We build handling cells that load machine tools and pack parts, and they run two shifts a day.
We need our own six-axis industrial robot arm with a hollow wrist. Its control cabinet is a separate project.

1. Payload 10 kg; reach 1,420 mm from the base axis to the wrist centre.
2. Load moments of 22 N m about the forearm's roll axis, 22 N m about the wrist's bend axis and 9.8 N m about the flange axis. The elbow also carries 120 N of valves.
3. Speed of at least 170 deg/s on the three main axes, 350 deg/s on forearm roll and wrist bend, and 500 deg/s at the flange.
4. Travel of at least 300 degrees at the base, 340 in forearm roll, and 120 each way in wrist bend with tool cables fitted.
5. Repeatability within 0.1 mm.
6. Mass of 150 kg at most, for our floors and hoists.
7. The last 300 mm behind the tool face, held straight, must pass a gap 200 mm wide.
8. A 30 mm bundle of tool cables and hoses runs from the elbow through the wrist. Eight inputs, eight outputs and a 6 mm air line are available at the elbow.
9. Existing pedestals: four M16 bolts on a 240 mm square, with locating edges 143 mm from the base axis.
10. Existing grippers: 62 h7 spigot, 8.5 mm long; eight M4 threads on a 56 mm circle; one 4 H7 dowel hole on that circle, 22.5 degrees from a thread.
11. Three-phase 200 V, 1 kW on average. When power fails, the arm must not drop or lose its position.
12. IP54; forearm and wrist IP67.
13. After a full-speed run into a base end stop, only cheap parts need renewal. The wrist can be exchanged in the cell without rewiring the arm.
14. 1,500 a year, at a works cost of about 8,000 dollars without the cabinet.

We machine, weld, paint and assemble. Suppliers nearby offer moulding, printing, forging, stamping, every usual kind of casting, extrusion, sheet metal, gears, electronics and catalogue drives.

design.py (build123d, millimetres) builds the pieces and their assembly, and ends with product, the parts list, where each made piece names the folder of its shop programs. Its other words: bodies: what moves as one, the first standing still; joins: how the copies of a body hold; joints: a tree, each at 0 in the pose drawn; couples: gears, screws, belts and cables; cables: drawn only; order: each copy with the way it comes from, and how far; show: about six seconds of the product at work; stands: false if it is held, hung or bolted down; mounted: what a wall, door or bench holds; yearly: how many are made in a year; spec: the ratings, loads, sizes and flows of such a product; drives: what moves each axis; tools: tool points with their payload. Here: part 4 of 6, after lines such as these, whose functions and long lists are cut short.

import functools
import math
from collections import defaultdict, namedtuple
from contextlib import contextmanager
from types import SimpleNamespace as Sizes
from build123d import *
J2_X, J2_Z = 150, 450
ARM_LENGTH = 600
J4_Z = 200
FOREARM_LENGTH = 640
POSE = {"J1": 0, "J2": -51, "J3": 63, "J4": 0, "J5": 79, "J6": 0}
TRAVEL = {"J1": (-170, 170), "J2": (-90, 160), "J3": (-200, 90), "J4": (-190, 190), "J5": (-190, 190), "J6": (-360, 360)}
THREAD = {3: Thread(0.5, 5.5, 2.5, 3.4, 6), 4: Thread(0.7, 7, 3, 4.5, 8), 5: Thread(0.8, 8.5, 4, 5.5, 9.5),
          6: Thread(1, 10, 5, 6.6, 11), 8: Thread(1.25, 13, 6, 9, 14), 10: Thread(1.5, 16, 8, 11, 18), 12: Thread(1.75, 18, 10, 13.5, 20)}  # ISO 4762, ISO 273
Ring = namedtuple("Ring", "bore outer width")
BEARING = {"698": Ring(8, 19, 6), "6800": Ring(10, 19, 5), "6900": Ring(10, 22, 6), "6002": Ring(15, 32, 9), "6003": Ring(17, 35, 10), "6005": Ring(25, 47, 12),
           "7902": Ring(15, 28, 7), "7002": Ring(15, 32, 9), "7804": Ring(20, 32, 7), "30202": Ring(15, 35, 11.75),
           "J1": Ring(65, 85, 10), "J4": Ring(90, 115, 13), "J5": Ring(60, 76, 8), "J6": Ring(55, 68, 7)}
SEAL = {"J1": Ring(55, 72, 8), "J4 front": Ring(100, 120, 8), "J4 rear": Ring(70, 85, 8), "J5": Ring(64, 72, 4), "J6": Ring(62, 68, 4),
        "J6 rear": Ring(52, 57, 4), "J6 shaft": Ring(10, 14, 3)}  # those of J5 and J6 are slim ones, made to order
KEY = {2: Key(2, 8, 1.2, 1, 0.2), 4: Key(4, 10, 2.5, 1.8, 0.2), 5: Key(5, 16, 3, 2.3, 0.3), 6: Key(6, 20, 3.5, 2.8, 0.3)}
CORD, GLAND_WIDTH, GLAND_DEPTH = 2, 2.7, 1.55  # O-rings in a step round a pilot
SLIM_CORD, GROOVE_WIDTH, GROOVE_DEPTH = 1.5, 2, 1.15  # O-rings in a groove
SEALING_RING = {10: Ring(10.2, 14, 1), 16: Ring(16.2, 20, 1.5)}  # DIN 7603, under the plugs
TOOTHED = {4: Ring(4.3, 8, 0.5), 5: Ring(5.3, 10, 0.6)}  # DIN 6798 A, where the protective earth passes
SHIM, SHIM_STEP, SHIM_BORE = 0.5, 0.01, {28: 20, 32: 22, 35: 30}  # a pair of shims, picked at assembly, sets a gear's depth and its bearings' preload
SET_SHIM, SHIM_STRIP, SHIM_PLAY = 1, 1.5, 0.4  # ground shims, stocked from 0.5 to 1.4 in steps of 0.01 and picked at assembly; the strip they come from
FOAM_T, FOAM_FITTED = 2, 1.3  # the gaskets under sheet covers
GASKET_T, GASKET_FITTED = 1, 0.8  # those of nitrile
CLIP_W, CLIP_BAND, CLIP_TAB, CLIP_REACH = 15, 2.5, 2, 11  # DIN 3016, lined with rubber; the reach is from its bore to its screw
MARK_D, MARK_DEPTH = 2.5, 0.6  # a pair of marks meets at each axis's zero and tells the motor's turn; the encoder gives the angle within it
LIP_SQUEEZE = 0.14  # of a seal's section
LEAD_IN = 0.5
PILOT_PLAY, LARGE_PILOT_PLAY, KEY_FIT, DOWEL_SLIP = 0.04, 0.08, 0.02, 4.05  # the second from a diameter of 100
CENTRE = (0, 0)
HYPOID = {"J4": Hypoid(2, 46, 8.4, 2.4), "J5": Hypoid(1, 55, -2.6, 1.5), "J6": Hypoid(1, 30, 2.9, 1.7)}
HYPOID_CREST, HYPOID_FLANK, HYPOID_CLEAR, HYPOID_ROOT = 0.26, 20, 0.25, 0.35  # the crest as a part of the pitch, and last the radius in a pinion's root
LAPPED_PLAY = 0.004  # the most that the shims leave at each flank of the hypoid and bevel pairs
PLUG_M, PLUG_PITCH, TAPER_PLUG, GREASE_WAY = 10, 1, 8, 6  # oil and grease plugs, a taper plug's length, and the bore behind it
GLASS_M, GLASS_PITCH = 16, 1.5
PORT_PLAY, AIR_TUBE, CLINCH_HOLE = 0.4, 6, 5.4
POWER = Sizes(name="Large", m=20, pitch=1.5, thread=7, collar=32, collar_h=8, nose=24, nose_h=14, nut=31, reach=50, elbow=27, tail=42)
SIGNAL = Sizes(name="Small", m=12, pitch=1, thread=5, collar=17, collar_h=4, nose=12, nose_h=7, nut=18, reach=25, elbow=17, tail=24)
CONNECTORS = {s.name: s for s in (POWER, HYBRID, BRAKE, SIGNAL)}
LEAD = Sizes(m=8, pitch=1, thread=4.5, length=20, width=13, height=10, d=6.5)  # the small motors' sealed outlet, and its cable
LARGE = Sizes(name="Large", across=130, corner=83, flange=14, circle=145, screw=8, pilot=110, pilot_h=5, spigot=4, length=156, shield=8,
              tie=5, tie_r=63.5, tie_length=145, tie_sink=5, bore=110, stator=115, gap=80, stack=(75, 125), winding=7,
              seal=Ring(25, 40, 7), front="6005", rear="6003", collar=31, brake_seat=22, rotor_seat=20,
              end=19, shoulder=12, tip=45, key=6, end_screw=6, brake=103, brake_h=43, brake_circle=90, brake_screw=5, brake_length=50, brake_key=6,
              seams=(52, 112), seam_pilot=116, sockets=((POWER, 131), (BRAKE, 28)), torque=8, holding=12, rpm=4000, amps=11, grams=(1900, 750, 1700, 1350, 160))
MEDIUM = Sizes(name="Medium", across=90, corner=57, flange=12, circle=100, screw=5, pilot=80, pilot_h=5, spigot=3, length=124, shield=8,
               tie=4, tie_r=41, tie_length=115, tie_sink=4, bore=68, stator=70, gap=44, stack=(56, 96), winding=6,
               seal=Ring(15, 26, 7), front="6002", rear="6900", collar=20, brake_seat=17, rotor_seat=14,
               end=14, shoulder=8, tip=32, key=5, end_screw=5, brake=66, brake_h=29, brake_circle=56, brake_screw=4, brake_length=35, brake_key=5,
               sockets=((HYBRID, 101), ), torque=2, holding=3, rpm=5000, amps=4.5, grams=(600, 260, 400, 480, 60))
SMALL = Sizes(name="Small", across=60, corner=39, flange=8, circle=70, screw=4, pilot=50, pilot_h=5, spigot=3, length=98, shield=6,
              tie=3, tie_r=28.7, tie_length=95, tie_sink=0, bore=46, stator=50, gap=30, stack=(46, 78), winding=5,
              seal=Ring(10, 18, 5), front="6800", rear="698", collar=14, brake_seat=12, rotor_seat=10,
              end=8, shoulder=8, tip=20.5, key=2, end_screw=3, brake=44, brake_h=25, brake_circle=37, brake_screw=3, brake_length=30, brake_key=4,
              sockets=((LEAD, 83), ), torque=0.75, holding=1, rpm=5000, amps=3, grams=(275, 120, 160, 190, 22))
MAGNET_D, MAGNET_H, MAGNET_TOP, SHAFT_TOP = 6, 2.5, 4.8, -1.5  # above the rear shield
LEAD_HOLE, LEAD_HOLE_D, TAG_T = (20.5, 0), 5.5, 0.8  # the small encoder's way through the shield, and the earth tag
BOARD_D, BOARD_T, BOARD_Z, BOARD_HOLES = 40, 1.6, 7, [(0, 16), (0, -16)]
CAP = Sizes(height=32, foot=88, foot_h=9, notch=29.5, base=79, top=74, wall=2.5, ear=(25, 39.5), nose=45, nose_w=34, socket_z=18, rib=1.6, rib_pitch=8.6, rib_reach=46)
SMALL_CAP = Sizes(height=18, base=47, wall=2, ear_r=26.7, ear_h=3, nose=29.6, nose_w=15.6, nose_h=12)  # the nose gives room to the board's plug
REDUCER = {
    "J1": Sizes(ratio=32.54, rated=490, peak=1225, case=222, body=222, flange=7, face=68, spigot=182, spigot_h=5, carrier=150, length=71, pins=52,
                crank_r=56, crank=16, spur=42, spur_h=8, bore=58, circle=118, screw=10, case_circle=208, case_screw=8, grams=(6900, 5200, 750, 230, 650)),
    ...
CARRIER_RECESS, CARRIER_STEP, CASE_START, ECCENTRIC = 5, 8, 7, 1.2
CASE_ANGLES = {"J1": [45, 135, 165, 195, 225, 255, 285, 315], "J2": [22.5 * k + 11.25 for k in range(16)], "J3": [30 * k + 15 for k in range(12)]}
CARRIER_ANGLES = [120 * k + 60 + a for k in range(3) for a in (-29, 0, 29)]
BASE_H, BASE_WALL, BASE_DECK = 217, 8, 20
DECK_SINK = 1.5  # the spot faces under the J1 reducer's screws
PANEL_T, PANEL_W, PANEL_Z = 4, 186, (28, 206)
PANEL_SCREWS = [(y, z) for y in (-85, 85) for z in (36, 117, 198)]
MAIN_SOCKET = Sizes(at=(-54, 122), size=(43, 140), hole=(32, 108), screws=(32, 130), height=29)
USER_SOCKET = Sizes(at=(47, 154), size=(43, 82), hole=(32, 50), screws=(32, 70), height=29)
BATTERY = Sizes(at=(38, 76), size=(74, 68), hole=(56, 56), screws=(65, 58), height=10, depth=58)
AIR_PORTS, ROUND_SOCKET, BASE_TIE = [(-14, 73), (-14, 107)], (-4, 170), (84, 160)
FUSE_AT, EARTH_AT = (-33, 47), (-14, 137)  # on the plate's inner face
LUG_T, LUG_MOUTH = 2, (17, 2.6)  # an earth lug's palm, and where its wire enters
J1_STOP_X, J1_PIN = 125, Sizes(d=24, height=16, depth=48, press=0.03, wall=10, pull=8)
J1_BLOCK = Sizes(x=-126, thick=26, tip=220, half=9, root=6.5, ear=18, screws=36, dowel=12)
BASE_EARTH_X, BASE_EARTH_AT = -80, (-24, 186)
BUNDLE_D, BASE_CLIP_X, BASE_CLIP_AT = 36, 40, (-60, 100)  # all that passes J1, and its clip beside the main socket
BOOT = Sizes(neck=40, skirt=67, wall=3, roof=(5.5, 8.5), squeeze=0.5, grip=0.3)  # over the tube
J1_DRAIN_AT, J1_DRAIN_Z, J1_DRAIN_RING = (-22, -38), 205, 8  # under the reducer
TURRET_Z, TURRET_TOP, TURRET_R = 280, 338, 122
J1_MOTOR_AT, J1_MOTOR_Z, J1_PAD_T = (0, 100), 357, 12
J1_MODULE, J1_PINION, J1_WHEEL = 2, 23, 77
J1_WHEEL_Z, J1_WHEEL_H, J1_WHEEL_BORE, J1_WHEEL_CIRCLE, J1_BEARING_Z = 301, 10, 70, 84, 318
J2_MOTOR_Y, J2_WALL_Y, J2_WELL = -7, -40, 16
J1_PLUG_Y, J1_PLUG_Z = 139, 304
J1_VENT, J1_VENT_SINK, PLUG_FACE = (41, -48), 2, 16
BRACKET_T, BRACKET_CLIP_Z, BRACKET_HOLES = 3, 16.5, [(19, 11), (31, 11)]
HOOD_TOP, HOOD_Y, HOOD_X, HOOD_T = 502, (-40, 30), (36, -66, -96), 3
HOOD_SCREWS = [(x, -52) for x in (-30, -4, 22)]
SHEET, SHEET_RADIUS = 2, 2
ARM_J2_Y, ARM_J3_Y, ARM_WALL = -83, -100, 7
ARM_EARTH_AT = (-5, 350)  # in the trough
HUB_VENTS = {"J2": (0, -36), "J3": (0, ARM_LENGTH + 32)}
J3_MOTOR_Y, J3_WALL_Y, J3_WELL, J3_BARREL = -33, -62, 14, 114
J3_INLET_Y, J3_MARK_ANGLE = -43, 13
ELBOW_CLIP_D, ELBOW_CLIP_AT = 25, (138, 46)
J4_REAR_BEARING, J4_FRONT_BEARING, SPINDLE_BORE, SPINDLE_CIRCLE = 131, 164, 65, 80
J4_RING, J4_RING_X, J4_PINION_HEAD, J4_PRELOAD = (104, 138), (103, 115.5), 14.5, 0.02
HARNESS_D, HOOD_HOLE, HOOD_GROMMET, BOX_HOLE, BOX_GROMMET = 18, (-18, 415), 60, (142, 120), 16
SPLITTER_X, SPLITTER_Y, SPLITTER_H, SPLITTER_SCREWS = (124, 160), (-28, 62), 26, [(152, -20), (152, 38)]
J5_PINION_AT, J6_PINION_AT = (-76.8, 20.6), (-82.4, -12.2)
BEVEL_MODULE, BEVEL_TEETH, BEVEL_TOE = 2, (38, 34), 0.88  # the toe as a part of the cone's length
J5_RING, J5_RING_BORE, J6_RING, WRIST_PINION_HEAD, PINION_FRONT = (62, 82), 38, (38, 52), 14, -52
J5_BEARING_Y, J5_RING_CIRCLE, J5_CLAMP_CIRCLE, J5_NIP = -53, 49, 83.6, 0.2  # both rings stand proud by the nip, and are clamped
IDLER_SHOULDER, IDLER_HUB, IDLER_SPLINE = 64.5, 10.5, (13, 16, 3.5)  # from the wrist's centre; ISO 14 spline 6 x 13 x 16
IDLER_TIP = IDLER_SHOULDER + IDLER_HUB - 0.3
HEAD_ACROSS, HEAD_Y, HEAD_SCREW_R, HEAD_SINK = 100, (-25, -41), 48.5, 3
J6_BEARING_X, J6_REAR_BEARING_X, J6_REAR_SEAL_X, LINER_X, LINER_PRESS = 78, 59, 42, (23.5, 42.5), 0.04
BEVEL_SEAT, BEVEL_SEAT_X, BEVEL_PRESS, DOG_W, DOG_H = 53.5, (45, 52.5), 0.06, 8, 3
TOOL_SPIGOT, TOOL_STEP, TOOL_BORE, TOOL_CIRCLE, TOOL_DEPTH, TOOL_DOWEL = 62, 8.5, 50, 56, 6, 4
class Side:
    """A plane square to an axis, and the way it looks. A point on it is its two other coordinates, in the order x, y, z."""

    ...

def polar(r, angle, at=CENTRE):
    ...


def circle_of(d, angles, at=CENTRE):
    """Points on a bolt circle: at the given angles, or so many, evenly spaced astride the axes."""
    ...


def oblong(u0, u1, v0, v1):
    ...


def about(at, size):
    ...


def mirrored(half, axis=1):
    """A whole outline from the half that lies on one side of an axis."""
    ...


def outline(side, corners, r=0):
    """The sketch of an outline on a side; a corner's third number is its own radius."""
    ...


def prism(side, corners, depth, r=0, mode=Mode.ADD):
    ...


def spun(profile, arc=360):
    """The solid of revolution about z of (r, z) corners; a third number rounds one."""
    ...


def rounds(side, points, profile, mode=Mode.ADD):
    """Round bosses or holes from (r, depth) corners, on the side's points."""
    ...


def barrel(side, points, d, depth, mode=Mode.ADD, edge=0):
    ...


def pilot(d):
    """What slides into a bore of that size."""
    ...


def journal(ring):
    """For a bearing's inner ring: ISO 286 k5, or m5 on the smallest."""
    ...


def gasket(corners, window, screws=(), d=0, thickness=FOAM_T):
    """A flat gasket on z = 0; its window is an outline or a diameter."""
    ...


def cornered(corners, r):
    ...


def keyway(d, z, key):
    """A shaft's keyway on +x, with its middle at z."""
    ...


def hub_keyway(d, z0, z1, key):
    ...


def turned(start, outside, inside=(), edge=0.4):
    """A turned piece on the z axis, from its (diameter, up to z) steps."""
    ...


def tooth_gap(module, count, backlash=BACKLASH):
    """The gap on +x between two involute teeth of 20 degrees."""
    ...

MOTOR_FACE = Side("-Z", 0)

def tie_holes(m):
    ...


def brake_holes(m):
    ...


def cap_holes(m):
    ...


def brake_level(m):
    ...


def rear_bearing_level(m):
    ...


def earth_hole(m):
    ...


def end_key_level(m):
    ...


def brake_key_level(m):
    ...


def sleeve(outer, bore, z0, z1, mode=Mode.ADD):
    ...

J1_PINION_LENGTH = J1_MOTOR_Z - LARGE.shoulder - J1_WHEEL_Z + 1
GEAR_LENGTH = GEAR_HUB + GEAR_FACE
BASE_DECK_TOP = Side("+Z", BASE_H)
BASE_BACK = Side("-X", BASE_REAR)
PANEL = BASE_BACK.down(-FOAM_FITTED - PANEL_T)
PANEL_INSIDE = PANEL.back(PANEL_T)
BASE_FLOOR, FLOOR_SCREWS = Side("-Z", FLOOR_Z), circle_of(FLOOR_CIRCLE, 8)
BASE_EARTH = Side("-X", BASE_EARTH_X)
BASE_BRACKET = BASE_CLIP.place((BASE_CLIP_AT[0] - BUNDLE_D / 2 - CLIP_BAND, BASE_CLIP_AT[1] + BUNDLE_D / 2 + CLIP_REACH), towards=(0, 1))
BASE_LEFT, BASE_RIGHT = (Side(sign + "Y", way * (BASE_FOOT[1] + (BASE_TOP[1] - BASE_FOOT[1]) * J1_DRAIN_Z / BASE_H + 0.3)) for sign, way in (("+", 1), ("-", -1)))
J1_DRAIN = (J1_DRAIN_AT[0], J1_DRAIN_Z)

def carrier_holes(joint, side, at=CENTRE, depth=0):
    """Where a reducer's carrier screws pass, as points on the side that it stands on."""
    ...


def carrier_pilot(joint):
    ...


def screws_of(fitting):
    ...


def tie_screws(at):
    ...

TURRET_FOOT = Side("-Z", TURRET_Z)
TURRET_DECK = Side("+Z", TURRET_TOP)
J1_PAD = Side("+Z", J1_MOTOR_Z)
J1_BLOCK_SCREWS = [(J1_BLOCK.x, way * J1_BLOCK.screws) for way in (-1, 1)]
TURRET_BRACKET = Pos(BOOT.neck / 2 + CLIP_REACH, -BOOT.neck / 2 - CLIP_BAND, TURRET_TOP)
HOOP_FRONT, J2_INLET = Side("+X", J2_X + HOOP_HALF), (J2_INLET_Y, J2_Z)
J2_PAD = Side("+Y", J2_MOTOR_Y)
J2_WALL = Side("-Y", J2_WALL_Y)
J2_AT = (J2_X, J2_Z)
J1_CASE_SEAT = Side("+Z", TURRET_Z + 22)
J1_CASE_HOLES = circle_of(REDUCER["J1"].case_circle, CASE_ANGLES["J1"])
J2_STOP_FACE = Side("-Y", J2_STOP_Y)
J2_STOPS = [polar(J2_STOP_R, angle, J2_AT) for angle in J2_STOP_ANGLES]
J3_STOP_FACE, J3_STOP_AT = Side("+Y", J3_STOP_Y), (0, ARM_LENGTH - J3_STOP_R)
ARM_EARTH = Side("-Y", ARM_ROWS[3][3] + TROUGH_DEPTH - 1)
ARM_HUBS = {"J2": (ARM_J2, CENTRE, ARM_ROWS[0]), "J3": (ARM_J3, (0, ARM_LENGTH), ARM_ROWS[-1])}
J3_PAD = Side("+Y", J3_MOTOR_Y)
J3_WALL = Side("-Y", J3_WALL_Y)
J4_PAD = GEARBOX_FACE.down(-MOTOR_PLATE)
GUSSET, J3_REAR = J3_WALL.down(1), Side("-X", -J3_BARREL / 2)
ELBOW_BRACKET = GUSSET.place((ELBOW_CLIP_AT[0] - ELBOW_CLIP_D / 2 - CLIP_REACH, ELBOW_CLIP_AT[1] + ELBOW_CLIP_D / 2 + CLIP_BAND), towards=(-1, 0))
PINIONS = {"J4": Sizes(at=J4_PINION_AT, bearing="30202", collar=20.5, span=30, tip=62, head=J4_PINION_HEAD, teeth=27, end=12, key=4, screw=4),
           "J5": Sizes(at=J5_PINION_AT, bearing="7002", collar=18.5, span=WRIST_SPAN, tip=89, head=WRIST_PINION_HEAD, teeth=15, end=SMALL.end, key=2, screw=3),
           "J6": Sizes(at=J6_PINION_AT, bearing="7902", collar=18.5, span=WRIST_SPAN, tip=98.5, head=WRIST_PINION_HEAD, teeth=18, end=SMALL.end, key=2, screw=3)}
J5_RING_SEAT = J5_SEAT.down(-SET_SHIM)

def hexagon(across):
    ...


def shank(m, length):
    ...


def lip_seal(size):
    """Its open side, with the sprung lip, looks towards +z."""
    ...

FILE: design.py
@functools.cache
def motor_plug(name):
    """An angled plug with a coupling nut; its cable leaves towards +x."""
    s = CONNECTORS[name]
    foot, top, r = s.collar_h + 1, s.collar_h + s.nose_h, s.elbow / 2
    with BuildPart() as plug:
        add(spun([(s.nose / 2, foot), (s.nut / 2, foot, 1), (s.nut / 2, top + 5, 1), (r - 1.5, top + 5), (r - 1.5, s.reach - r), (r, s.reach - r), (r, s.reach + r, 0.6 * r), (0, s.reach + r), (0, top), (s.nose / 2, top)]))
        rounds(Side("+X", s.tail), [(0, s.reach)], [(0, 0), (0.6 * r, 0), (0.9 * r, 3), (0.9 * r, 0.3 * s.tail), (0.75 * r, 0.3 * s.tail), (0.75 * r, s.tail), (0, s.tail)])
    return plug.part


@functools.cache
def lead_outlet():
    with BuildPart() as outlet:
        prism(Side("+Z", LEAD.height), oblong(7 - LEAD.length, 7, -LEAD.width / 2, LEAD.width / 2), LEAD.height, r=2)
        add(spun(shank(LEAD.m, LEAD.thread) + [(0, 0)]))
    return outlet.part


@functools.cache
def capped_socket(d, height):
    """A round socket under its dust cap."""
    return spun(shank(POWER.m, 10) + [(POWER.m / 2, GASKET_FITTED), (d / 2 - 1, GASKET_FITTED), (d / 2 - 1, height - 3), (d / 2, height - 3), (d / 2, height, 1), (0, height)])


@functools.cache
def air_port():
    with BuildPart() as port:
        prism(Side("+Z", 7), hexagon(20), 7 - GASKET_FITTED, r=1)
        add(spun(shank(SIGNAL.m, 12) + [(SIGNAL.m / 2, 1), (7.5, 1), (7.5, 10, 1), (0, 10)]))
        barrel(Side("+Z", 10), [CENTRE], AIR_TUBE, 22, Mode.SUBTRACT)
    return port.part


def panel_flange(fitting, thickness):
    """Its thickness is measured from the panel, with the gasket."""
    prism(Side("+Z", thickness), about(CENTRE, fitting.size), thickness - GASKET_FITTED, r=4)
    barrel(Side("+Z", thickness), about(CENTRE, fitting.screws), THREAD[4].clear, thickness, Mode.SUBTRACT)


def flange_gasket(fitting):
    """Sold with its socket or battery box"""
    return gasket(cornered(about(CENTRE, fitting.size), 4), about(CENTRE, fitting.hole), about(CENTRE, fitting.screws), THREAD[4].clear, GASKET_T)


@functools.cache
def heavy_socket(main):
    """A rectangular connector in its bulkhead housing, with a locking lever at each end."""
    f = MAIN_SOCKET if main else USER_SOCKET
    (w, long), top = f.hole, Side("+Z", f.height)
    with BuildPart() as socket:
        panel_flange(f, 4)
        prism(top, about(CENTRE, (w + 9, long + 9)), f.height - 2, r=5)
        prism(top, about(CENTRE, (w, long)), 14, r=2, mode=Mode.SUBTRACT)
        prism(Side("+Z", 1), about(CENTRE, (w - 1, long - 1)), 17, r=3)
        for way in (1, -1):
            lever = [(way * (long / 2 - 16), 8), (way * (long / 2 - 4), 8), (way * (long / 2 + 3), f.height + 11), (way * (long / 2 - 9), f.height + 11)]
            for x in (w / 2 + 7, -w / 2 - 4):
                prism(Side("+X", x), lever, 3, r=4)
            barrel(Side("+X", w / 2 + 6), [(way * (long / 2 - 3.5), f.height + 6)], 7, w + 12)
    return socket.part


CELL_D, CELL_LENGTH, CELLS = 26, 50, about(CENTRE, (27, 27))  # IEC R14


@functools.cache
def battery_box():
    with BuildPart() as box:
        panel_flange(BATTERY, 3)
        prism(Side("+Z", 1), about(CENTRE, [side - 0.6 for side in BATTERY.hole]), BATTERY.depth - 6, r=4)
        barrel(Side("+Z", 3), CELLS, CELL_D + 0.6, CELL_LENGTH + 1, Mode.SUBTRACT)
        barrel(Side("+Z", 3), [CENTRE], 4, 12, Mode.SUBTRACT)
    return box.part


@functools.cache
def battery_lid():
    with BuildPart() as lid:
        prism(Side("+Z", BATTERY.height), about(CENTRE, (BATTERY.hole[0], BATTERY.size[1] - 6)), BATTERY.height - 3, r=6)
        barrel(Side("+Z", 3), CELLS, 8, 1)
        barrel(Side("+Z", BATTERY.height), [CENTRE], THREAD[4].clear, BATTERY.height, Mode.SUBTRACT)
    return lid.part


@functools.cache
def cell():
    return spun([(0, 0), (CELL_D / 2, 0, 1), (CELL_D / 2, CELL_LENGTH - 1.5, 1), (3.5, CELL_LENGTH - 1.5), (3.5, CELL_LENGTH), (0, CELL_LENGTH)])


@functools.cache
def splitter():
    """The block in which the harness ends and the elbow's leads plug in."""
    with BuildPart() as block:
        prism(J4_PAD.back(), oblong(*SPLITTER_X, *SPLITTER_Y), SPLITTER_H, r=4)
        prism(Side("+Y", 70), [(141, J4_PAD.level - SPLITTER_H - 1), (161, J4_PAD.level - SPLITTER_H - 1), (161, J4_PAD.level - 4), (146.5, J4_PAD.level - 4), (146.5, J4_PAD.level - 20)], 120, mode=Mode.SUBTRACT)
        barrel(J4_PAD.back(), SPLITTER_SCREWS, THREAD[4].clear, 5, Mode.SUBTRACT)
    return block.part


# ================================================================ bought reducers, whose teeth are simplified, and gear pairs
def reducer_levels(u):
    """The case's bore, the z of the two main bearings, and the span of the discs between them."""
    top = min(u.face + u.spigot_h, u.length)
    return u.spigot - 10, (14, top - 11), (26, top - 13)


def reducer_pin(u):
    return round(u.spigot / 36)


def reducer_posts(u):
    return circle_of(2 * u.crank_r + 4, (60, 180, 300)), 0.6 * u.crank_r


@functools.cache
def reducer_case(joint):
    u = REDUCER[joint]
    bore, _, (low, high) = reducer_levels(u)
    r = pilot(u.spigot) / 2
    with BuildPart() as case:
        sleeve(u.body, bore, CASE_START, u.face)
        sleeve(u.case, bore, u.flange, u.face)
        add(spun([(bore / 2, u.face), (r, u.face), (r, u.face + u.spigot_h - 1), (r - 1, u.face + u.spigot_h), (bore / 2, u.face + u.spigot_h)]))
        barrel(Side("+Z", high), circle_of(bore, u.pins), reducer_pin(u), high - low)
        d, depth = (u.case_screw, 18) if joint == "J1" else (THREAD[u.case_screw].clear, u.face - u.flange)
        barrel(Side("+Z", u.face), circle_of(u.case_circle, CASE_ANGLES[joint]), d, depth, Mode.SUBTRACT)
        if joint == "J1":
            barrel(Side("+Y", u.case / 2), [(0, CASE_START + 4)], MARK_D, MARK_DEPTH, Mode.SUBTRACT)
    return case.part


@functools.cache
def reducer_carrier(joint):
    u = REDUCER[joint]
    (low, high), (posts, post_d) = reducer_levels(u)[2], reducer_posts(u)
    r, nose, step = u.carrier / 2, pilot(carrier_pilot(joint)) / 2, CARRIER_RECESS + 0.1
    with BuildPart() as carrier:
        add(spun([(u.bore / 2, 0), (nose - LEAD_IN, 0), (nose, LEAD_IN), (nose, step), (r, step), (r, low - 0.5), (u.bore / 2, low - 0.5)]))
        sleeve(2 * r, u.bore + 12 * (joint == "J1"), high + 0.5, u.length)
        barrel(Side("+Z", high + 0.5), posts, post_d, high - low + 1)
        barrel(Side("+Z", u.length), circle_of(2 * u.crank_r, (0, 120, 240)), u.crank, u.length - 22, Mode.SUBTRACT)
        barrel(MOTOR_FACE, circle_of(u.circle, CARRIER_ANGLES), u.screw, 19, Mode.SUBTRACT)
        if joint == "J1":
            barrel(MOTOR_FACE, [J1_DRAIN_AT], GREASE_WAY, low, Mode.SUBTRACT)
    return carrier.part


@functools.cache
def reducer_disc(joint):
    """A cycloidal disc, drawn about its own axis, without its throw; the second is turned over."""
    u = REDUCER[joint]
    (bore, _, (low, high)), (posts, post_d) = reducer_levels(u), reducer_posts(u)
    top, thick = Side("+Z", (high - low - 1) / 2), (high - low - 1) / 2
    with BuildPart() as disc:
        barrel(top, [CENTRE], bore - reducer_pin(u) - 2 * ECCENTRIC - 0.4, thick)
        barrel(top, [CENTRE], u.bore + 2 * ECCENTRIC + 1, thick, Mode.SUBTRACT)
        barrel(top, posts, post_d + 2 * ECCENTRIC + 1, thick, Mode.SUBTRACT)
        barrel(top, circle_of(2 * u.crank_r, (0, 120, 240)), u.crank + 6, thick, Mode.SUBTRACT)
    return disc.part


@functools.cache
def reducer_crank(joint):
    """A crankshaft with two opposed throws and its spur gear."""
    u = REDUCER[joint]
    low, high = reducer_levels(u)[2]
    thick = (high - low - 1) / 2
    with BuildPart() as crank:
        barrel(Side("+Z", u.length + 2 + u.spur_h), [CENTRE], u.crank, u.length + 2 + u.spur_h - 22)
        barrel(Side("+Z", u.length + 1 + u.spur_h), [CENTRE], u.spur, u.spur_h)
        barrel(Side("+Z", low + thick), [(ECCENTRIC, 0)], u.crank + 6, thick)
        barrel(Side("+Z", high), [(-ECCENTRIC, 0)], u.crank + 6, thick)
    return crank.part


@functools.cache
def reducer_bearing(joint):
    u = REDUCER[joint]
    return spun([(*c, 1) for c in oblong(u.carrier / 2 + 0.1, reducer_levels(u)[0] / 2, 0, 10)])


def input_levels(joint):
    """The motor's shoulder and the input gear's far end, along the reducer."""
    m, wall = (LARGE, J2_MOTOR_Y - J2_WALL_Y) if joint == "J2" else (MEDIUM, J3_MOTOR_Y - J3_WALL_Y)
    return m, m.shoulder - wall + CARRIER_RECESS, REDUCER[joint].length + 1 + REDUCER[joint].spur_h


@functools.cache
def reducer_input(joint):
    u = REDUCER[joint]
    gear = 2 * u.crank_r - u.spur - 0.6
    with BuildPart() as shaft:
        if joint == "J1":
            seat = J1_WHEEL_Z - (BASE_H - CARRIER_RECESS)
            sleeve(gear, u.bore, reducer_levels(u)[2][1] + 1, seat)
            sleeve(J1_WHEEL_CIRCLE + 12, u.bore, u.length + u.spur_h + 2.5, seat)
            shoulder = seat + J1_BEARING_Z - J1_WHEEL_Z
            sleeve(J1_WHEEL_BORE - PILOT_PLAY, u.bore, seat, shoulder)
            sleeve(journal(BEARING["J1"]), u.bore, shoulder, shoulder + BEARING["J1"].width - 0.5)
            barrel(Side("+Z", seat), circle_of(J1_WHEEL_CIRCLE, 6), 5, 9, Mode.SUBTRACT)
        else:
            m, start, end = input_levels(joint)
            socket = start + m.tip - m.shoulder  # its floor is drawn against the end of the motor's shaft, and its mouth stays off the shoulder
            sleeve(u.bore - 2, m.end, start + 0.5, socket)
            sleeve(u.bore - 2, THREAD[m.end_screw].clear, socket, socket + 5)
            sleeve(gear, THREAD[m.end_screw].clear, socket, end)
            hub_keyway(m.end, start, socket, KEY[m.key])
    return shaft.part


def tapped_end(z, way, m):
    barrel(Side(way, z), [CENTRE], m, 3 * m, Mode.SUBTRACT)


def spline(z0, z1, play=0, mode=Mode.ADD):
    (minor, major, width), top = IDLER_SPLINE, Side("+Z", z1)
    barrel(top, [CENTRE], minor + play, z1 - z0, mode)
    rib = extrude(outline(top, about(CENTRE, (major - 0.4 + 20 * play, width + play))), z1 - z0, dir=(0, 0, -1), mode=Mode.PRIVATE).solid()
    add([rib.rotate(Axis.Z, 60 * k) for k in range(3)], mode=mode)


def hypoid_tooth(joint, r):
    """Half the width of a pinion's tooth along its axis, at that radius."""
    h = HYPOID[joint]
    return HYPOID_CREST * abs(h.lead) / h.starts / 2 + (PINIONS[joint].head / 2 - r) * math.tan(math.radians(HYPOID_FLANK))


@functools.cache
def hypoid_pinion(joint):
    """z = 0 is the shoulder of its spur gear."""
    p, h, end = PINIONS[joint], HYPOID[joint], GEAR_LENGTH - 0.5
    ring, pitch = BEARING[p.bearing], abs(h.lead) / h.starts
    section = outline(Side("+Y", 0), mirrored([(r, pitch / 2 - hypoid_tooth(joint, r), root) for r, root in ((p.head / 2 - h.depth, HYPOID_ROOT), (p.head / 2 + 0.2, 0))]))
    groove = Solid.sweep(section, Wire([Edge.make_helix(abs(h.lead), abs(h.lead), p.head / 2, lefthand=h.lead < 0)]), is_frenet=True)
    with BuildPart() as pinion:
        turned(-end, [(p.end, 0), (journal(ring), ring.width), (p.collar, p.span - ring.width), (journal(ring), p.span), (ring.bore - 0.1, p.tip - p.teeth - 2), (p.head, p.tip)])
        for k in range(math.ceil((p.tip - p.teeth) / pitch), math.ceil(p.tip / pitch + 0.5)):
            add(groove.translate((0, 0, (k - 0.5) * pitch)), mode=Mode.SUBTRACT)
        keyway(p.end, -end / 2, KEY[p.key])
        tapped_end(-end, "-Z", p.screw)
    return pinion.part


def hypoid_teeth(joint, diameters, root):
    """Raises a ring gear's teeth on its face at z = root. Each gap is what the pinion's tooth sweeps as the two roll together."""
    p, h, (near, far) = PINIONS[joint], HYPOID[joint], (d / 2 for d in diameters)
    seen = places[f"{joint} hypoid pinion"][0].inverse() * places[f"{joint} hypoid ring gear"][0]  # from the pinion
    bearing = lambda v: math.degrees(math.atan2(v.Y, v.X))
    middle, down = bearing((seen.inverse() * up(p.tip)).position), bearing(-Vector(axis_of(seen)))
    run = -h.teeth / h.starts * h.lead / 360  # of the pinion's teeth, for a degree of the ring

    def flanks(r, z, level):
        angles = []
        for angle in (middle + k / 4 for k in range(-160, 160)):
            point = (seen * Pos(*polar(r, angle), z)).position
            out, along = math.hypot(point.X, point.Y), point.Z - h.lead * (down + math.remainder(bearing(point) - down, 360)) / 360
            angles += [angle + (along + way * (hypoid_tooth(joint, out) + LAPPED_PLAY)) / run for way in (-1, 1) if out < p.head / 2]
        return [Vector(*polar(r, angle), level) for angle in (min(angles), max(angles))]

    def section(z, level):
        left, right = zip(*(flanks(near - 0.5 + (far - near + 1) * k / 5, z, level) for k in range(6)))
        return Wire([Edge.make_spline(list(left)), Edge.make_line(left[-1], right[-1]), Edge.make_spline(list(right[::-1])), Edge.make_line(right[0], left[0])])

    low, high = root + HYPOID_CLEAR + 0.1, root + h.depth + 0.1
    gap = Solid.make_loft([section(z, level) for z, level in ((low, root), ((low + high) / 2, ) * 2, (high, high))], ruled=True)
    sleeve(2 * far, 2 * near, root, root + h.depth)
    add([gap.rotate(Axis.Z, 360 * k / h.teeth) for k in range(h.teeth)], mode=Mode.SUBTRACT)


@functools.cache
def j4_ring_gear():
    (near, far), (back, face) = (d / 2 for d in J4_RING), J4_RING_X
    bore, web, seat = SEAL["J4 rear"].bore / 2 + 0.02, J4_REAR_BEARING - 13, J4_REAR_BEARING - SET_SHIM
    with BuildPart() as ring:
        add(spun([(bore, web), (45, web), (45, back), (far, back), (far, face), (near, face), (near - 1, face - 4), (48, face - 4), (48, seat), (bore, seat)]))
        hypoid_teeth("J4", J4_RING, face)
        barrel(Side("+Z", seat), circle_of(SPINDLE_CIRCLE, 8), THREAD[5].clear, seat - web, Mode.SUBTRACT)
    return ring.part


@functools.cache
def j5_ring_gear():
    (near, far), face = (d / 2 for d in J5_RING), J5_RING_SEAT.level - J5_PINION_AT[0] - WRIST_PINION_HEAD / 2 - HYPOID_CLEAR
    with BuildPart() as ring:
        add(spun([(J5_RING_BORE / 2, 0), (32, 0), (33, 4.2), (far, 4.2), (far, face), (near, face), (near - 1.5, 4), (J5_RING_BORE / 2, 4)]))
        hypoid_teeth("J5", J5_RING, face)
        barrel(Side("+Z", 4), circle_of(J5_RING_CIRCLE, 8), THREAD[4].clear, 4, Mode.SUBTRACT)
    return ring.part


@functools.cache
def j6_ring_gear():
    (near, far), face = (d / 2 for d in J6_RING), -IDLER_SHOULDER - J6_PINION_AT[0] - WRIST_PINION_HEAD / 2 - HYPOID_CLEAR
    with BuildPart() as ring:
        add(spun([(0, 0), (11.8, 0), (11.8, 7), (far, 7), (far, face), (near, face), (near - 1, IDLER_HUB), (0, IDLER_HUB)]))
        hypoid_teeth("J6", J6_RING, face)
        spline(0, IDLER_HUB, KEY_FIT, Mode.SUBTRACT)
    return ring.part


def bevel_point(own, other, height, along=1):
    """(r, z) from the wrist's centre: so high above a bevel gear's pitch cone, and so far along it."""
    r, z = polar(height, -math.degrees(math.atan2(own, other)), (own * BEVEL_MODULE / 2, other * BEVEL_MODULE / 2))
    return along * r, along * z


def bevel_teeth(own, other, first):
    """Cuts straight teeth, involute on the back cone; the first gap lies at that angle."""
    cone = math.atan2(own, other)
    count, (r, z) = own / math.cos(cone), bevel_point(own, other, 0)
    heel = Pos(r, 0, z) * Rot(0, math.degrees(cone), 0) * Pos(-count * BEVEL_MODULE / 2, 0, 0) * tooth_gap(BEVEL_MODULE, count, LAPPED_PLAY / BEVEL_MODULE)
    space = Solid.make_loft([scale(heel, along, about=(0, 0, 0), mode=Mode.PRIVATE).face().outer_wire() for along in (BEVEL_TOE - 0.03, 1.03)], ruled=True)
    add([space.rotate(Axis.Z, first + 360 * k / own) for k in range(own)], mode=Mode.SUBTRACT)


@functools.cache
def idler_bevel():
    """On the J5 axis, with the shaft that carries the J6 ring gear."""
    rim = [bevel_point(*BEVEL_TEETH, height, along) for height, along in ((-3.6, BEVEL_TOE), (BEVEL_MODULE, BEVEL_TOE), (BEVEL_MODULE, 1), (-3.6, 1))]
    seat, back = journal(BEARING["7804"]) / 2, -HEAD_Y[1] - 2 - SHIM
    with BuildPart() as bevel:
        add(spun([(0, rim[0][1]), *rim, (34, back), (seat, back), (seat, IDLER_SHOULDER), (0, IDLER_SHOULDER)]))
        bevel_teeth(*BEVEL_TEETH, 0)
        spline(IDLER_SHOULDER, IDLER_TIP)
        tapped_end(IDLER_TIP, "+Z", 5)
    return bevel.part


@functools.cache
def flange_bevel():
    """Pressed onto the tool flange with sealant, and driving it by two dogs; its bore takes the rear J6 seal."""
    other, own = BEVEL_TEETH
    rim = [bevel_point(own, other, height, along) for height, along in ((-2, BEVEL_TOE), (BEVEL_MODULE, BEVEL_TOE), (BEVEL_MODULE - 0.05, 0.98), (1, 1), (-3.6, 1))]
    seat, seal, (web, end) = (BEVEL_SEAT - BEVEL_PRESS) / 2, SEAL["J6 rear"], BEVEL_SEAT_X
    with BuildPart() as bevel:
        add(spun([(seal.outer / 2, rim[0][1] + 0.1), *rim[1:], (31, end - 0.3), (seat, end - 0.3), (seat, web), (TOOL_BORE / 2, web), (TOOL_BORE / 2, web - 2),
                  (seal.outer / 2 - 1, web - 2), (seal.outer / 2 - 1, J6_REAR_SEAL_X), (seal.outer / 2, J6_REAR_SEAL_X)]))
        bevel_teeth(own, other, 180 + 180 / own)
        prism(Side("+Z", web + DOG_H - 0.3), about(CENTRE, (2 * seat + 2, DOG_W - KEY_FIT)), DOG_H - 0.3)
        barrel(Side("+Z", end), [CENTRE], TOOL_BORE, end - web, Mode.SUBTRACT)
    return bevel.part


def reducer_seal(joint):
    u = REDUCER[joint]
    bore = reducer_levels(u)[0]
    return lip_seal(Ring(u.carrier - LIP_SQUEEZE * (bore - u.carrier), bore, 6))


BASE = Rot(0, 0, 180)
TURRET = BASE * Rot(0, 0, POSE["J1"])
ARM = TURRET * Pos(J2_X, 0, J2_Z) * Rot(0, POSE["J2"], 0)
ELBOW = ARM * Pos(0, 0, ARM_LENGTH) * Rot(0, POSE["J3"], 0)
FOREARM = ELBOW * Pos(0, 0, J4_Z) * Rot(POSE["J4"], 0, 0)
WRIST = FOREARM * Pos(FOREARM_LENGTH, 0, 0)
HEAD = WRIST * Rot(0, POSE["J5"], 0)
ALONG_X = Side("+X", 0).place()
FLANGE = HEAD * ALONG_X * Rot(0, 0, POSE["J6"])
OVER = Rot(180, 0, 0)

# ================================================================ putting it together, step by step
places, bodies, joins, joints, couples = defaultdict(list), defaultdict(list), [], [], []
hinges, motors, lugs = {}, {}, []
order = steps = []
CLEAR, BUTTON, PAINTED = 400, "Button screw with thread lock", "Painted plug"  # every screw has thread lock, though only some are named for it


def up(z):
    return Pos(0, 0, z)


def axis_of(place, local=(0, 0, 1)):
    return list((place * Pos(*local)).position - place.position)


def copy(name, place, body):
    places[name].append(place)
    bodies[body].append(f"{name}-{len(places[name])}")
    return bodies[body][-1]


def step(copies, way, travel=CLEAR):
    steps.append({"put": list(copies), "from": way, "travel": travel} if steps else {"put": list(copies)})

def fit(name, place, body, way=(0, 0, 1), travel=CLEAR, join=None):
    """Puts a copy in its place, from the way given in its own frame; join is (other copy, how)."""
    made = copy(name, place, body)
    step([made], axis_of(place, way), travel)
    if join:
        joins.append([made, *join])
    return made


def fit_all(name, frame, side, points, body, travel=40, towards=(1, 0)):
    """Screws, pins and fittings, each from straight above its hole."""
    made = [copy(name, frame * side.place(at, towards=towards), body) for at in points]
    step(made, axis_of(frame, side.normal), travel)
    return made


def screws(m, length, frame, side, points, body, kind="Screw", travel=20):
    return fit_all(f"{kind} M{m}x{length}", frame, side, points, body, travel=length + travel)


@contextmanager
def group(name, way, travel=CLEAR):
    """What is built aside, and then put in as one."""
    global steps
    outer, steps = steps, []
    yield
    outer.append({"group": name, "steps": steps})
    steps = outer
    step(["@" + name], way, travel)


def fit_bearing(name, place, housing, shaft, way=(0, 0, 1)):
    """housing and shaft are bodies; it gives the outer and the inner ring."""
    rings = [copy(f"Bearing {name} {ring} ring", place, body) for ring, body in (("outer", housing), ("inner", shaft))]
    step(rings, axis_of(place, way))
    return rings


def press(*pairs):
    joins.extend([a, b, "press"] for a, b in pairs)


def fit_seal(name, mouth, body, housing):
    """Pressed into a bore from its mouth, lip first."""
    return fit(name, mouth * OVER, body, (0, 0, -1), join=(housing, "press"))


def fit_gasket(name, frame, side, body):
    """Foam, drawn at its free thickness about the gap that it fills."""
    fit(name, frame * side.back(-(FOAM_T + FOAM_FITTED) / 2).place(), body, (0, 0, -1))


def fit_clip(d, place, body, path=None):
    """A harness clip on its bracket."""
    seat = place * Side("+Y", 0).place((0, BRACKET_CLIP_Z))
    with group(f"{body} clip", axis_of(place)):
        fit("Clip bracket", place, body)
        clip = fit(f"Harness clip {d}", seat, body)
        screws(5, 10, seat, Side("+Z", CLIP_TAB), [CENTRE], body)
    if path:
        steps[-1] = {"put": steps[-1]["put"], "path": path}
    screws(5, 10, place, Side("+Z", BRACKET_T), BRACKET_HOLES, body)
    return clip


def fit_earth(place, length, body):
    """A lug on a toothed washer, which bites into the bare metal."""
    washer = TOOTHED[4].width
    fit("Toothed washer M4", place, body, travel=30)
    fit("Earth lug", place * up(washer), body, travel=30)
    screws(4, length, place, Side("+Z", washer + LUG_T), [CENTRE], body, "Earth screw")
    lugs.append(place * Pos(LUG_MOUTH[0], 0, washer + LUG_MOUTH[1]))


def fit_dowels(length, frame, side, points, body, into, depth=7, d=4):
    press(*((dowel, into) for dowel in fit_all(f"Dowel {d}x{length}", frame, side.down(depth), points, body)))


def fit_o_ring(bore, mouth, body, cord=CORD):
    """Into the step, groove or chamfer at a bore's mouth."""
    return fit(f"O-ring {bore}x{cord}", mouth * up(-cord * GLAND_DEPTH / CORD / 2), body)


def lay_o_ring(name, frame, side, body):
    """Into a groove that isn't round; it is drawn on the side's face."""
    fit(name, frame * Pos(side.normal * -GROOVE_DEPTH / 2), body, side.normal, 20)


def fit_plugs(m, frame, side, points, body, kind="Grease plug"):
    fit_all(f"Sealing ring {m}", frame, side, points, body)
    fit_all(f"{kind} M{m}", frame, side.down(-SEALING_RING[m].width), points, body)


def fit_ports(name, kind, frame, side, thickness, points, body):
    """Sockets or air ports through a sheet, each with its seal and its lock nut."""
    fit_all(f"Port seal {kind.m}", frame, side.down((GASKET_T - GASKET_FITTED) / 2), points, body)
    ports = fit_all(name, frame, side, points, body)
    fit_all(f"Lock nut M{kind.m}", frame, side.back(thickness), points, body, travel=15)
    return ports


def fit_clinch_nuts(frame, side, points, body, sheet):
    press(*((nut, sheet) for nut in fit_all("Clinch nut M4", frame, side.back(SHEET), points, body, travel=5)))


def fit_key(width, shaft, d, z, body, on_copy):
    return fit(f"Key {width}", shaft * Side("+X", d / 2 - KEY[width].shaft).place((0, z), towards=(0, 1)), body, travel=30, join=(on_copy, "press"))


def fit_gear(name, shoulder, body, screw="Gear screw M3x8", length=GEAR_LENGTH):
    """A keyed gear on a shaft's end, and the screw that holds it on."""
    gear = fit(name, shoulder, body)
    fit(screw, shoulder * up(length), body, travel=40)
    return gear


def hinge(name, parent, child, place):
    joints.append({"name": name, "type": "hinge", "on": parent, "moves": child, "at": list(place.position), "axis": axis_of(place)})
    if name in TRAVEL:
        joints[-1]["range"] = [end - POSE[name] for end in TRAVEL[name]]
    hinges[name] = place


def couple(follower, driver, ratio, between, unit=False):
    """The ratio of a spur pair is negative where the two hinges point the same way."""
    if not unit:
        ratio *= -math.copysign(1, Vector(axis_of(hinges[follower])).dot(Vector(axis_of(hinges[driver]))))
    couples.append({"follows": follower, "drive": driver, "ratio": ratio, "between": between, **({"unit": True} if unit else {})})


def couple_hypoid(joint, driver, between):
    """Seen along its own z, the pinion turns against its ring gear."""
    way = Vector(axis_of(hinges[driver])).dot(Vector(axis_of(places[f"{joint} hypoid ring gear"][0])))
    couples.append({"follows": f"{joint} pinion", "drive": driver, "ratio": -math.copysign(HYPOID[joint].teeth / HYPOID[joint].starts, way), "between": between})


def meshed(place, count, other, other_count):
    """The place turned about its z, so that its gear's teeth lie in the other's gaps."""
    bearing = lambda a, b: math.degrees(math.atan2(*tuple((a.inverse() * b).position)[1::-1]))
    same = math.copysign(1, Vector(axis_of(place)).dot(Vector(axis_of(other))))
    return place * Rot(0, 0, bearing(place, other) + (same * bearing(other, place) * other_count + 180) / count)


def socket_kinds(m):
    """Power first, then the brake's if it has its own, then the encoder's."""
    return [kind for kind, _ in m.sockets] + [SIGNAL]


def build_motor(joint, m, place, link, shaft=None):
    """A servo motor, built up on its flange. shaft is its place, turned as its pinion needs."""
    rotor, size, shaft = f"{joint} rotor", m.name, shaft or place
    top, face = Side("+Z", m.length), brake_level(m)
    flange = fit(f"{size} motor flange", place, link)
    front = fit_bearing(m.front, place * up(face - BEARING[m.front].width), link, rotor)
    axle = fit(f"{size} motor shaft", shaft, rotor)
    fit(f"{size} motor seal", place * MOTOR_FACE.place(depth=m.seal.width - m.pilot_h), link, join=(flange, "press"))  # back first: its lip faces the gears' lubricant
    fit_key(m.brake_key, shaft, m.brake_seat, brake_key_level(m), rotor, axle)
    brake = [copy(f"{size} brake body", place * up(face), link), copy(f"{size} brake disc", shaft * up(face), rotor)]
    step(brake, axis_of(place))
    screws(m.brake_screw, m.brake_length, place, Side("+Z", face + m.brake_h), brake_holes(m), link, "Screw with thread lock")
    magnets = fit(f"{size} rotor", shaft, rotor, join=(axle, "glue"))
    if m is LARGE:
        fit("Large brake housing", place, link)
    housing = fit(f"{size} motor housing", place, link)
    stator = [copy(f"{size} stator {part}", place, link) for part in ("stack", "winding")]
    step(stator, axis_of(place))
    joins.append([stator[0], housing, "glue"])
    if m is LARGE:
        fit("Large rear housing", place, link)
    rear = fit_bearing(m.rear, place * up(rear_bearing_level(m)), link, rotor)
    fit(f"{size} wave spring", place * up(rear_bearing_level(m) + BEARING[m.rear].width), link)
    earth = place * Side("-Z", rear_bearing_level(m)).place(earth_hole(m), towards=polar(1, -40))
    with group(f"{joint} shield", axis_of(place)):
        fit(f"{size} motor shield", place, link)
        fit("Earth tag", earth, link)
        screws(3, 6, earth, Side("+Z", TAG_T), [CENTRE], link, "Earth screw")
    screws(m.tie, m.tie_length, place, top.down(m.tie_sink), tie_holes(m), link, "Tie screw")
    press((front[0], flange), (front[1], axle), (rear[1], axle), (brake[1], axle))
    holder = fit("Magnet holder", shaft * up(m.length + SHAFT_TOP), rotor, join=(axle, "glue"))
    fit("Encoder magnet", shaft * up(m.length + MAGNET_TOP - MAGNET_H), rotor, join=(holder, "glue"))
    cap = place * up(m.length)
    with group(f"{joint} encoder", axis_of(place)):  # the cap's rim and the motor's spigots are set in sealant
        fit("Small encoder cap" if m is SMALL else "Encoder cap", cap, link)
        fit("Encoder board", cap * up(BOARD_Z + BOARD_T) * OVER, link)
        fit_all("Board screw", cap, Side("-Z", BOARD_Z), BOARD_HOLES, link)
    foot, length = (SMALL_CAP.ear_h, 8) if m is SMALL else (CAP.foot_h, 14)
    screws(3, length, cap, Side("+Z", foot), cap_holes(m), link)
    sockets = [place * Side("+X", m.across / 2).place((0, z), towards=(0, 1)) for _, z in m.sockets]
    if m is SMALL:
        fit("Lead outlet", sockets[0], link, travel=30)
    else:
        sockets.append(cap * Side("+X", CAP.nose - 1).place((0, CAP.socket_z), towards=(0, 1)))
        for at, kind in zip(sockets, socket_kinds(m)):
            fit(f"{kind.name} motor socket", at, link, travel=30)
    fit_key(m.key, shaft, m.end, end_key_level(m), rotor, axle)
    hinge(rotor, link, rotor, place)
    motors[joint] = Sizes(size=m, place=place, link=link, sockets=sockets, by=[stator[0], magnets], plugs={}, earth=earth, shoulder=shaft * up(-m.shoulder) * OVER)
    return motors[joint]


def mount_motor(joint, m, place, link, screw_length, shaft=None, pinion=None):
    """Builds a motor with its pinion, and screws it to its seat."""
    fit_o_ring(m.pilot, place, link)
    with group(f"{joint} motor", axis_of(place)):
        motor = build_motor(joint, m, place, link, shaft)
        if pinion:
            motor.pinion = fit_gear(pinion[0], motor.shoulder, f"{joint} rotor", *pinion[1:])
    screws(m.screw, screw_length, place, Side("+Z", m.flange), circle_of(m.circle, 4), link, travel=m.length)
    return motor


def plug_in(joint, *turns):
    """The angled plugs of a motor, from its flange to its cap, each turned so far from pointing to the cap."""
    motor = motors[joint]
    names = ("power", "brake", "encoder") if motor.size is LARGE else ("power", "encoder")
    for name, at, turn, kind in sorted(zip(names, motor.sockets, turns, socket_kinds(motor.size)), key=lambda plug: plug[0] != "brake"):
        place = at * Rot(0, 0, turn)
        motor.plugs[name] = place * Side("+X", kind.tail).place((0, kind.reach))
        path = [list(Vector(axis_of(at)) * 20), list(Vector(axis_of(motor.place)) * 250)]
        steps.append({"put": [copy(f"{kind.name} motor plug", place, motor.link)], "path": path})


def fit_reducer(joint, place, carrier_body, case_body, input_body=None, way=1):
    """A bought reducer, in one step. Without input_body its input gear is left out, to be fitted later."""
    u = REDUCER[joint]
    _, bearings, (low, high) = reducer_levels(u)
    name = f"{joint} reducer "
    spots = [place * Pos(*at) for at in circle_of(2 * u.crank_r, (0, 120, 240))]
    turning = [f"{joint} crankshaft {k}" for k in (1, 2, 3) if joint == "J2"]
    cranks = [copy(name + "crankshaft", spot, body) for spot, body in zip(spots, turning or [carrier_body] * 3)]
    for spot, body in zip(spots, turning):
        hinge(body, carrier_body, body, spot)
    parts = [copy(name + "case", place, case_body), copy(name + "carrier", place, carrier_body), *cranks,
             copy(name + "disc", place * Pos(ECCENTRIC, 0, low), carrier_body), copy(name + "disc", place * Pos(-ECCENTRIC, 0, high) * OVER, carrier_body),
             *(copy(name + "main bearing", place * up(z), case_body) for z in bearings), copy(name + "seal", place * up(CASE_START), case_body)]
    unit = Sizes(case=parts[0], cranks=cranks, hinges=turning)
    if input_body:
        unit.input = copy(name + "input gear", place, input_body)
        parts.append(unit.input)
    step(parts, axis_of(place, (0, 0, way)))
    return unit


def fit_pinion(joint, place, link):
    """A hypoid pinion in its two bearings, between two shims. The outer rings slide in their bore, so that it comes out by hand when a shim is changed."""
    p, body = PINIONS[joint], f"{joint} pinion"
    shims = f"Shim ring {BEARING[p.bearing].outer}"
    fit(shims, place * up(p.span), link, (0, 0, -1))
    with group(body, axis_of(place, (0, 0, -1))):
        pinion = fit(f"{joint} hypoid pinion", place, body)
        for z, way in ((0, -1), (p.span - BEARING[p.bearing].width, 1)):
            press((fit_bearing(p.bearing, place * up(z), link, body, (0, 0, way))[1], pinion))
        fit_key(p.key, place, p.end, (0.5 - GEAR_LENGTH) / 2, body, pinion)
    steps[-1] = {"put": ["@" + body], "path": [axis_of(place, (0, 0, -run)) for run in (p.teeth, CLEAR)], "lead": HYPOID[joint].lead, "at": list(place.position)}  # it screws into its ring gear
    fit(shims, place * up(-SHIM), link, (0, 0, -1))
    hinge(body, link, body, place)
    return pinion


def assemble_base():
    seat = BASE * BASE_DECK_TOP.place(depth=CARRIER_RECESS)
    fit("Base", BASE, "base")
    fit("Cable tube", seat, "base")
    fit(f"O-ring {SEAL['J1'].bore}x{CORD}", seat * up(CORD / 2), "base")  # between the tube and the carrier's bore
    fit_o_ring(carrier_pilot("J1"), BASE * BASE_DECK_TOP.place(), "base")
    fit_o_ring(J1_DRAIN_RING, seat * Pos(*J1_DRAIN_AT), "base", SLIM_CORD)
    unit = fit_reducer("J1", seat, "base", "turret")
    screws(10, 30, BASE, BASE_DECK_TOP.back(BASE_DECK - DECK_SINK), carrier_holes("J1", BASE_DECK_TOP), "base")
    fit_gasket("Floor gasket", BASE, BASE_FLOOR, "base")
    floor, under = fit("Floor cover", BASE, "base", (0, 0, -1)), BASE_FLOOR.down(-FOAM_FITTED - SHEET)
    screws(4, 8, BASE, under, FLOOR_SCREWS, "base", BUTTON)
    fit("Drain plug", BASE * under.place(), "base", travel=20, join=(floor, "snap"))
    fit_all("Taper plug M10", BASE, BASE_RIGHT, [J1_DRAIN], "base")
    fit_clip(BUNDLE_D, BASE * BASE_BRACKET, "base", [axis_of(BASE, way) for way in ((-30, 0, 0), (0, 25, 0), (-CLEAR, 0, 0))])
    fit_earth(BASE * BASE_EARTH.place(BASE_EARTH_AT), 10, "base")
    fit_gasket("Panel gasket", BASE, BASE_BACK, "base")
    wheel_place = TURRET * up(J1_WHEEL_Z)
    with group("J1 input", axis_of(seat)):  # the hollow reducer's input gear is supplied apart, and stands on the press's table to take its bearing
        unit.input = fit("J1 reducer input gear", seat, "J1 centre gear")
        wheel = fit("J1 centre gear", wheel_place, "J1 centre gear")
        screws(5, 16, wheel_place, Side("+Z", J1_WHEEL_H), circle_of(J1_WHEEL_CIRCLE, 6), "J1 centre gear")
        press((fit_bearing("J1", TURRET * up(J1_BEARING_Z), "turret", "J1 centre gear")[1], unit.input))
    fit("J1 stop pin", BASE * BASE_DECK_TOP.place((J1_STOP_X, 0)), "base", join=("Base-1", "press"))
    with group("connector panel", axis_of(BASE, PANEL.normal)):
        fit("Connector plate", BASE, "base")
        for name, fitting, flange in (("Main socket", MAIN_SOCKET, 4), ("User socket", USER_SOCKET, 4), ("Battery box", BATTERY, 3)):
            fit(f"{name} gasket", BASE * PANEL.place(fitting.at, (GASKET_T - GASKET_FITTED) / 2), "base")
            fit(name, BASE * PANEL.place(fitting.at), "base")
            screws(4, 8, BASE, PANEL.down(-flange), screws_of(fitting), "base")
        box = BASE * PANEL.place(BATTERY.at)
        fit_all("Cell", box, Side("+Z", 2 - CELL_LENGTH), CELLS, "base", travel=80)
        fit("Battery box lid", box, "base")
        screws(4, 16, box, Side("+Z", BATTERY.height), [CENTRE], "base")
        spare = fit_ports("Air port", SIGNAL, BASE, PANEL, PANEL_T, AIR_PORTS, "base")[0]
        fit("Blanking plug", BASE * PANEL.down(-10).place(AIR_PORTS[0]), "base", travel=30, join=(spare, "press"))  # the port's collet grips it
        fit_ports("Red capped socket", POWER, BASE, PANEL, PANEL_T, [ROUND_SOCKET], "base")
        fit("Fuse holder", BASE * PANEL_INSIDE.place(FUSE_AT), "base")
        screws(4, 6, BASE, PANEL_INSIDE.down(-LUG_T), [FUSE_AT], "base", BUTTON)
        fit_earth(BASE * PANEL_INSIDE.place(EARTH_AT), 6, "base")
        fit("Tie bracket", BASE * PANEL.place(BASE_TIE), "base")
        screws(4, 6, BASE, PANEL.down(-SHEET), tie_screws(BASE_TIE), "base", BUTTON)
    screws(5, 12, BASE, PANEL, PANEL_SCREWS, "base")

    fit_o_ring(REDUCER["J1"].spigot, TURRET * TURRET_FOOT.place(), "turret")
    steps[-1]["from"] = axis_of(TURRET)
    with group("turret", axis_of(TURRET)):
        turret = fit("Turret", TURRET, "turret")
        fit_dowels(24, TURRET, TURRET_FOOT, [(J1_BLOCK.x, 0)], "turret", turret, 14, J1_BLOCK.dowel)
        fit("J1 stop block", TURRET, "turret", (0, 0, -1))
        screws(10, 35, TURRET, TURRET_FOOT.down(-J1_BLOCK.ear), J1_BLOCK_SCREWS, "turret")
    screws(8, 35, TURRET, J1_CASE_SEAT, J1_CASE_HOLES, "turret")
    fit_seal("J1 tube seal", TURRET * TURRET_DECK.place(), "turret", turret)
    fit_plugs(PLUG_M, TURRET, Side("+Y", J1_PLUG_Y), [(0, J1_PLUG_Z)], "turret")
    fit_plugs(PLUG_M, TURRET, TURRET_DECK.down(J1_VENT_SINK), [J1_VENT], "turret", PAINTED)
    fit_all("Stop buffer", TURRET, J2_STOP_FACE, J2_STOPS, "turret")
    fit_all("Taper plug M10", TURRET, HOOP_FRONT, [J2_INLET], "turret")
    boot = fit("Cable boot", TURRET * TURRET_DECK.place(depth=BOOT.squeeze), "turret")
    joins.append([fit_clip(BOOT.neck, TURRET * TURRET_BRACKET, "turret"), boot, "clamp"])
    hood = fit("Turret hood", TURRET, "turret")
    fit("Grommet 60", TURRET * Side("-Y", HOOD_Y[0]).place(HOOD_HOLE), "turret", travel=20, join=(hood, "snap"))
    screws(5, 10, TURRET, TURRET_DECK.down(-HOOD_T), HOOD_SCREWS, "turret")
    place = TURRET * J1_PAD.place(J1_MOTOR_AT, towards=(-1, 0))
    motor = mount_motor("J1", LARGE, place, "turret", 25, meshed(place * OVER, J1_PINION, wheel_place, J1_WHEEL) * OVER, ("J1 pinion", "Gear screw M6x25", J1_PINION_LENGTH))
    hinge("J1", "base", "turret", TURRET * up(TURRET_Z))
    hinge("J1 centre gear", "turret", "J1 centre gear", wheel_place)
    couple("J1 centre gear", "J1", REDUCER["J1"].ratio, [unit.input, unit.cranks[0]], True)
    couple("J1 rotor", "J1 centre gear", J1_WHEEL / J1_PINION, [motor.pinion, wheel])


def screw_case(joint, place, body, length):
    u = REDUCER[joint]
    screws(u.case_screw, length, place, Side("-Z", u.flange), circle_of(u.case_circle, CASE_ANGLES[joint]), body)


def drive_coaxial(joint, m, frame, pad, at, well, wall, link, towards, lengths, unit):
    """Screws a reducer's carrier to the link, and mounts the motor that drives it."""
    u, reducer = REDUCER[joint], frame * wall.place(at, CARRIER_RECESS)
    screws(u.screw, lengths[0], frame, pad.down(well), carrier_holes(joint, wall, at), link)
    mount_motor(joint, m, frame * pad.place(at, towards=towards), link, lengths[1], frame * pad.place(at))
    screws(m.end_screw, lengths[2], reducer, Side("+Z", input_levels(joint)[2]), [CENTRE], f"{joint} rotor")
    hub = Side("-Y", ARM_HUBS[joint][2][3] + 2)
    fit_plugs(GLASS_M, ARM, hub, [ARM_HUBS[joint][1]], "lower arm")
    fit_plugs(PLUG_M, ARM, hub, [HUB_VENTS[joint]], "lower arm", PAINTED)
    for crank, name in zip(unit.cranks, unit.hinges):
        couple(name, joint, -u.pins, [crank, unit.case], True)
    driver, ratio = (unit.hinges[0], -u.ratio / u.pins) if unit.hinges else (joint, u.ratio)
    couple(f"{joint} rotor", driver, ratio, [unit.input, unit.cranks[0]], True)


def assemble_arm():
    """The lower arm with both reducers, the J2 motor, and the elbow with the J3 motor."""
    reducers = {"J2": TURRET * J2_WALL.place(J2_AT, CARRIER_RECESS), "J3": ELBOW * J3_WALL.place(CENTRE, CARRIER_RECESS)}
    units = {}
    fit_o_ring(carrier_pilot("J2"), TURRET * J2_WALL.place(J2_AT), "turret")
    with group("lower arm", axis_of(ARM, (0, -1, 0))):
        fit("Lower arm", ARM, "lower arm")
        fit_all("Stop buffer", ARM, J3_STOP_FACE, [J3_STOP_AT], "lower arm")
        fit_earth(ARM * ARM_EARTH.place(ARM_EARTH_AT, towards=(0, -1)), 10, "lower arm")
        for joint, link, length in (("J2", "turret", 30), ("J3", "elbow", 25)):
            side, at, _ = ARM_HUBS[joint]
            fit_o_ring(REDUCER[joint].spigot, ARM * side.place(at), "lower arm")
            units[joint] = fit_reducer(joint, reducers[joint], link, "lower arm", f"{joint} rotor", -1)
            case = places[f"{joint} reducer case"][-1] = ARM * side.back(-REDUCER[joint].face).place(at)
            screw_case(joint, case, "lower arm", length)
    hinge("J2", "turret", "lower arm", ARM * Side("+Y", ARM_J2_Y).place())
    drive_coaxial("J2", LARGE, TURRET, J2_PAD, J2_AT, J2_WELL, J2_WALL, "turret", (0, -1), (30, 25, 70), units["J2"])
    fit_o_ring(carrier_pilot("J3"), ELBOW * J3_WALL.place(), "elbow")
    steps[-1]["from"] = axis_of(ELBOW, (0, 1, 0))
    with group("elbow", axis_of(ELBOW, (0, 1, 0))):
        fit("Elbow", ELBOW, "elbow")
        fit_all("Taper plug M10", ELBOW, J3_REAR, [(J3_INLET_Y, 0)], "elbow")
        fit_clip(ELBOW_CLIP_D, ELBOW * ELBOW_BRACKET, "elbow")
    hinge("J3", "lower arm", "elbow", ELBOW * Side("+Y", ARM_J3_Y).place())
    drive_coaxial("J3", MEDIUM, ELBOW, J3_PAD, CENTRE, J3_WELL, J3_WALL, "elbow", (-1, 0), (25, 20, 65), units["J3"])
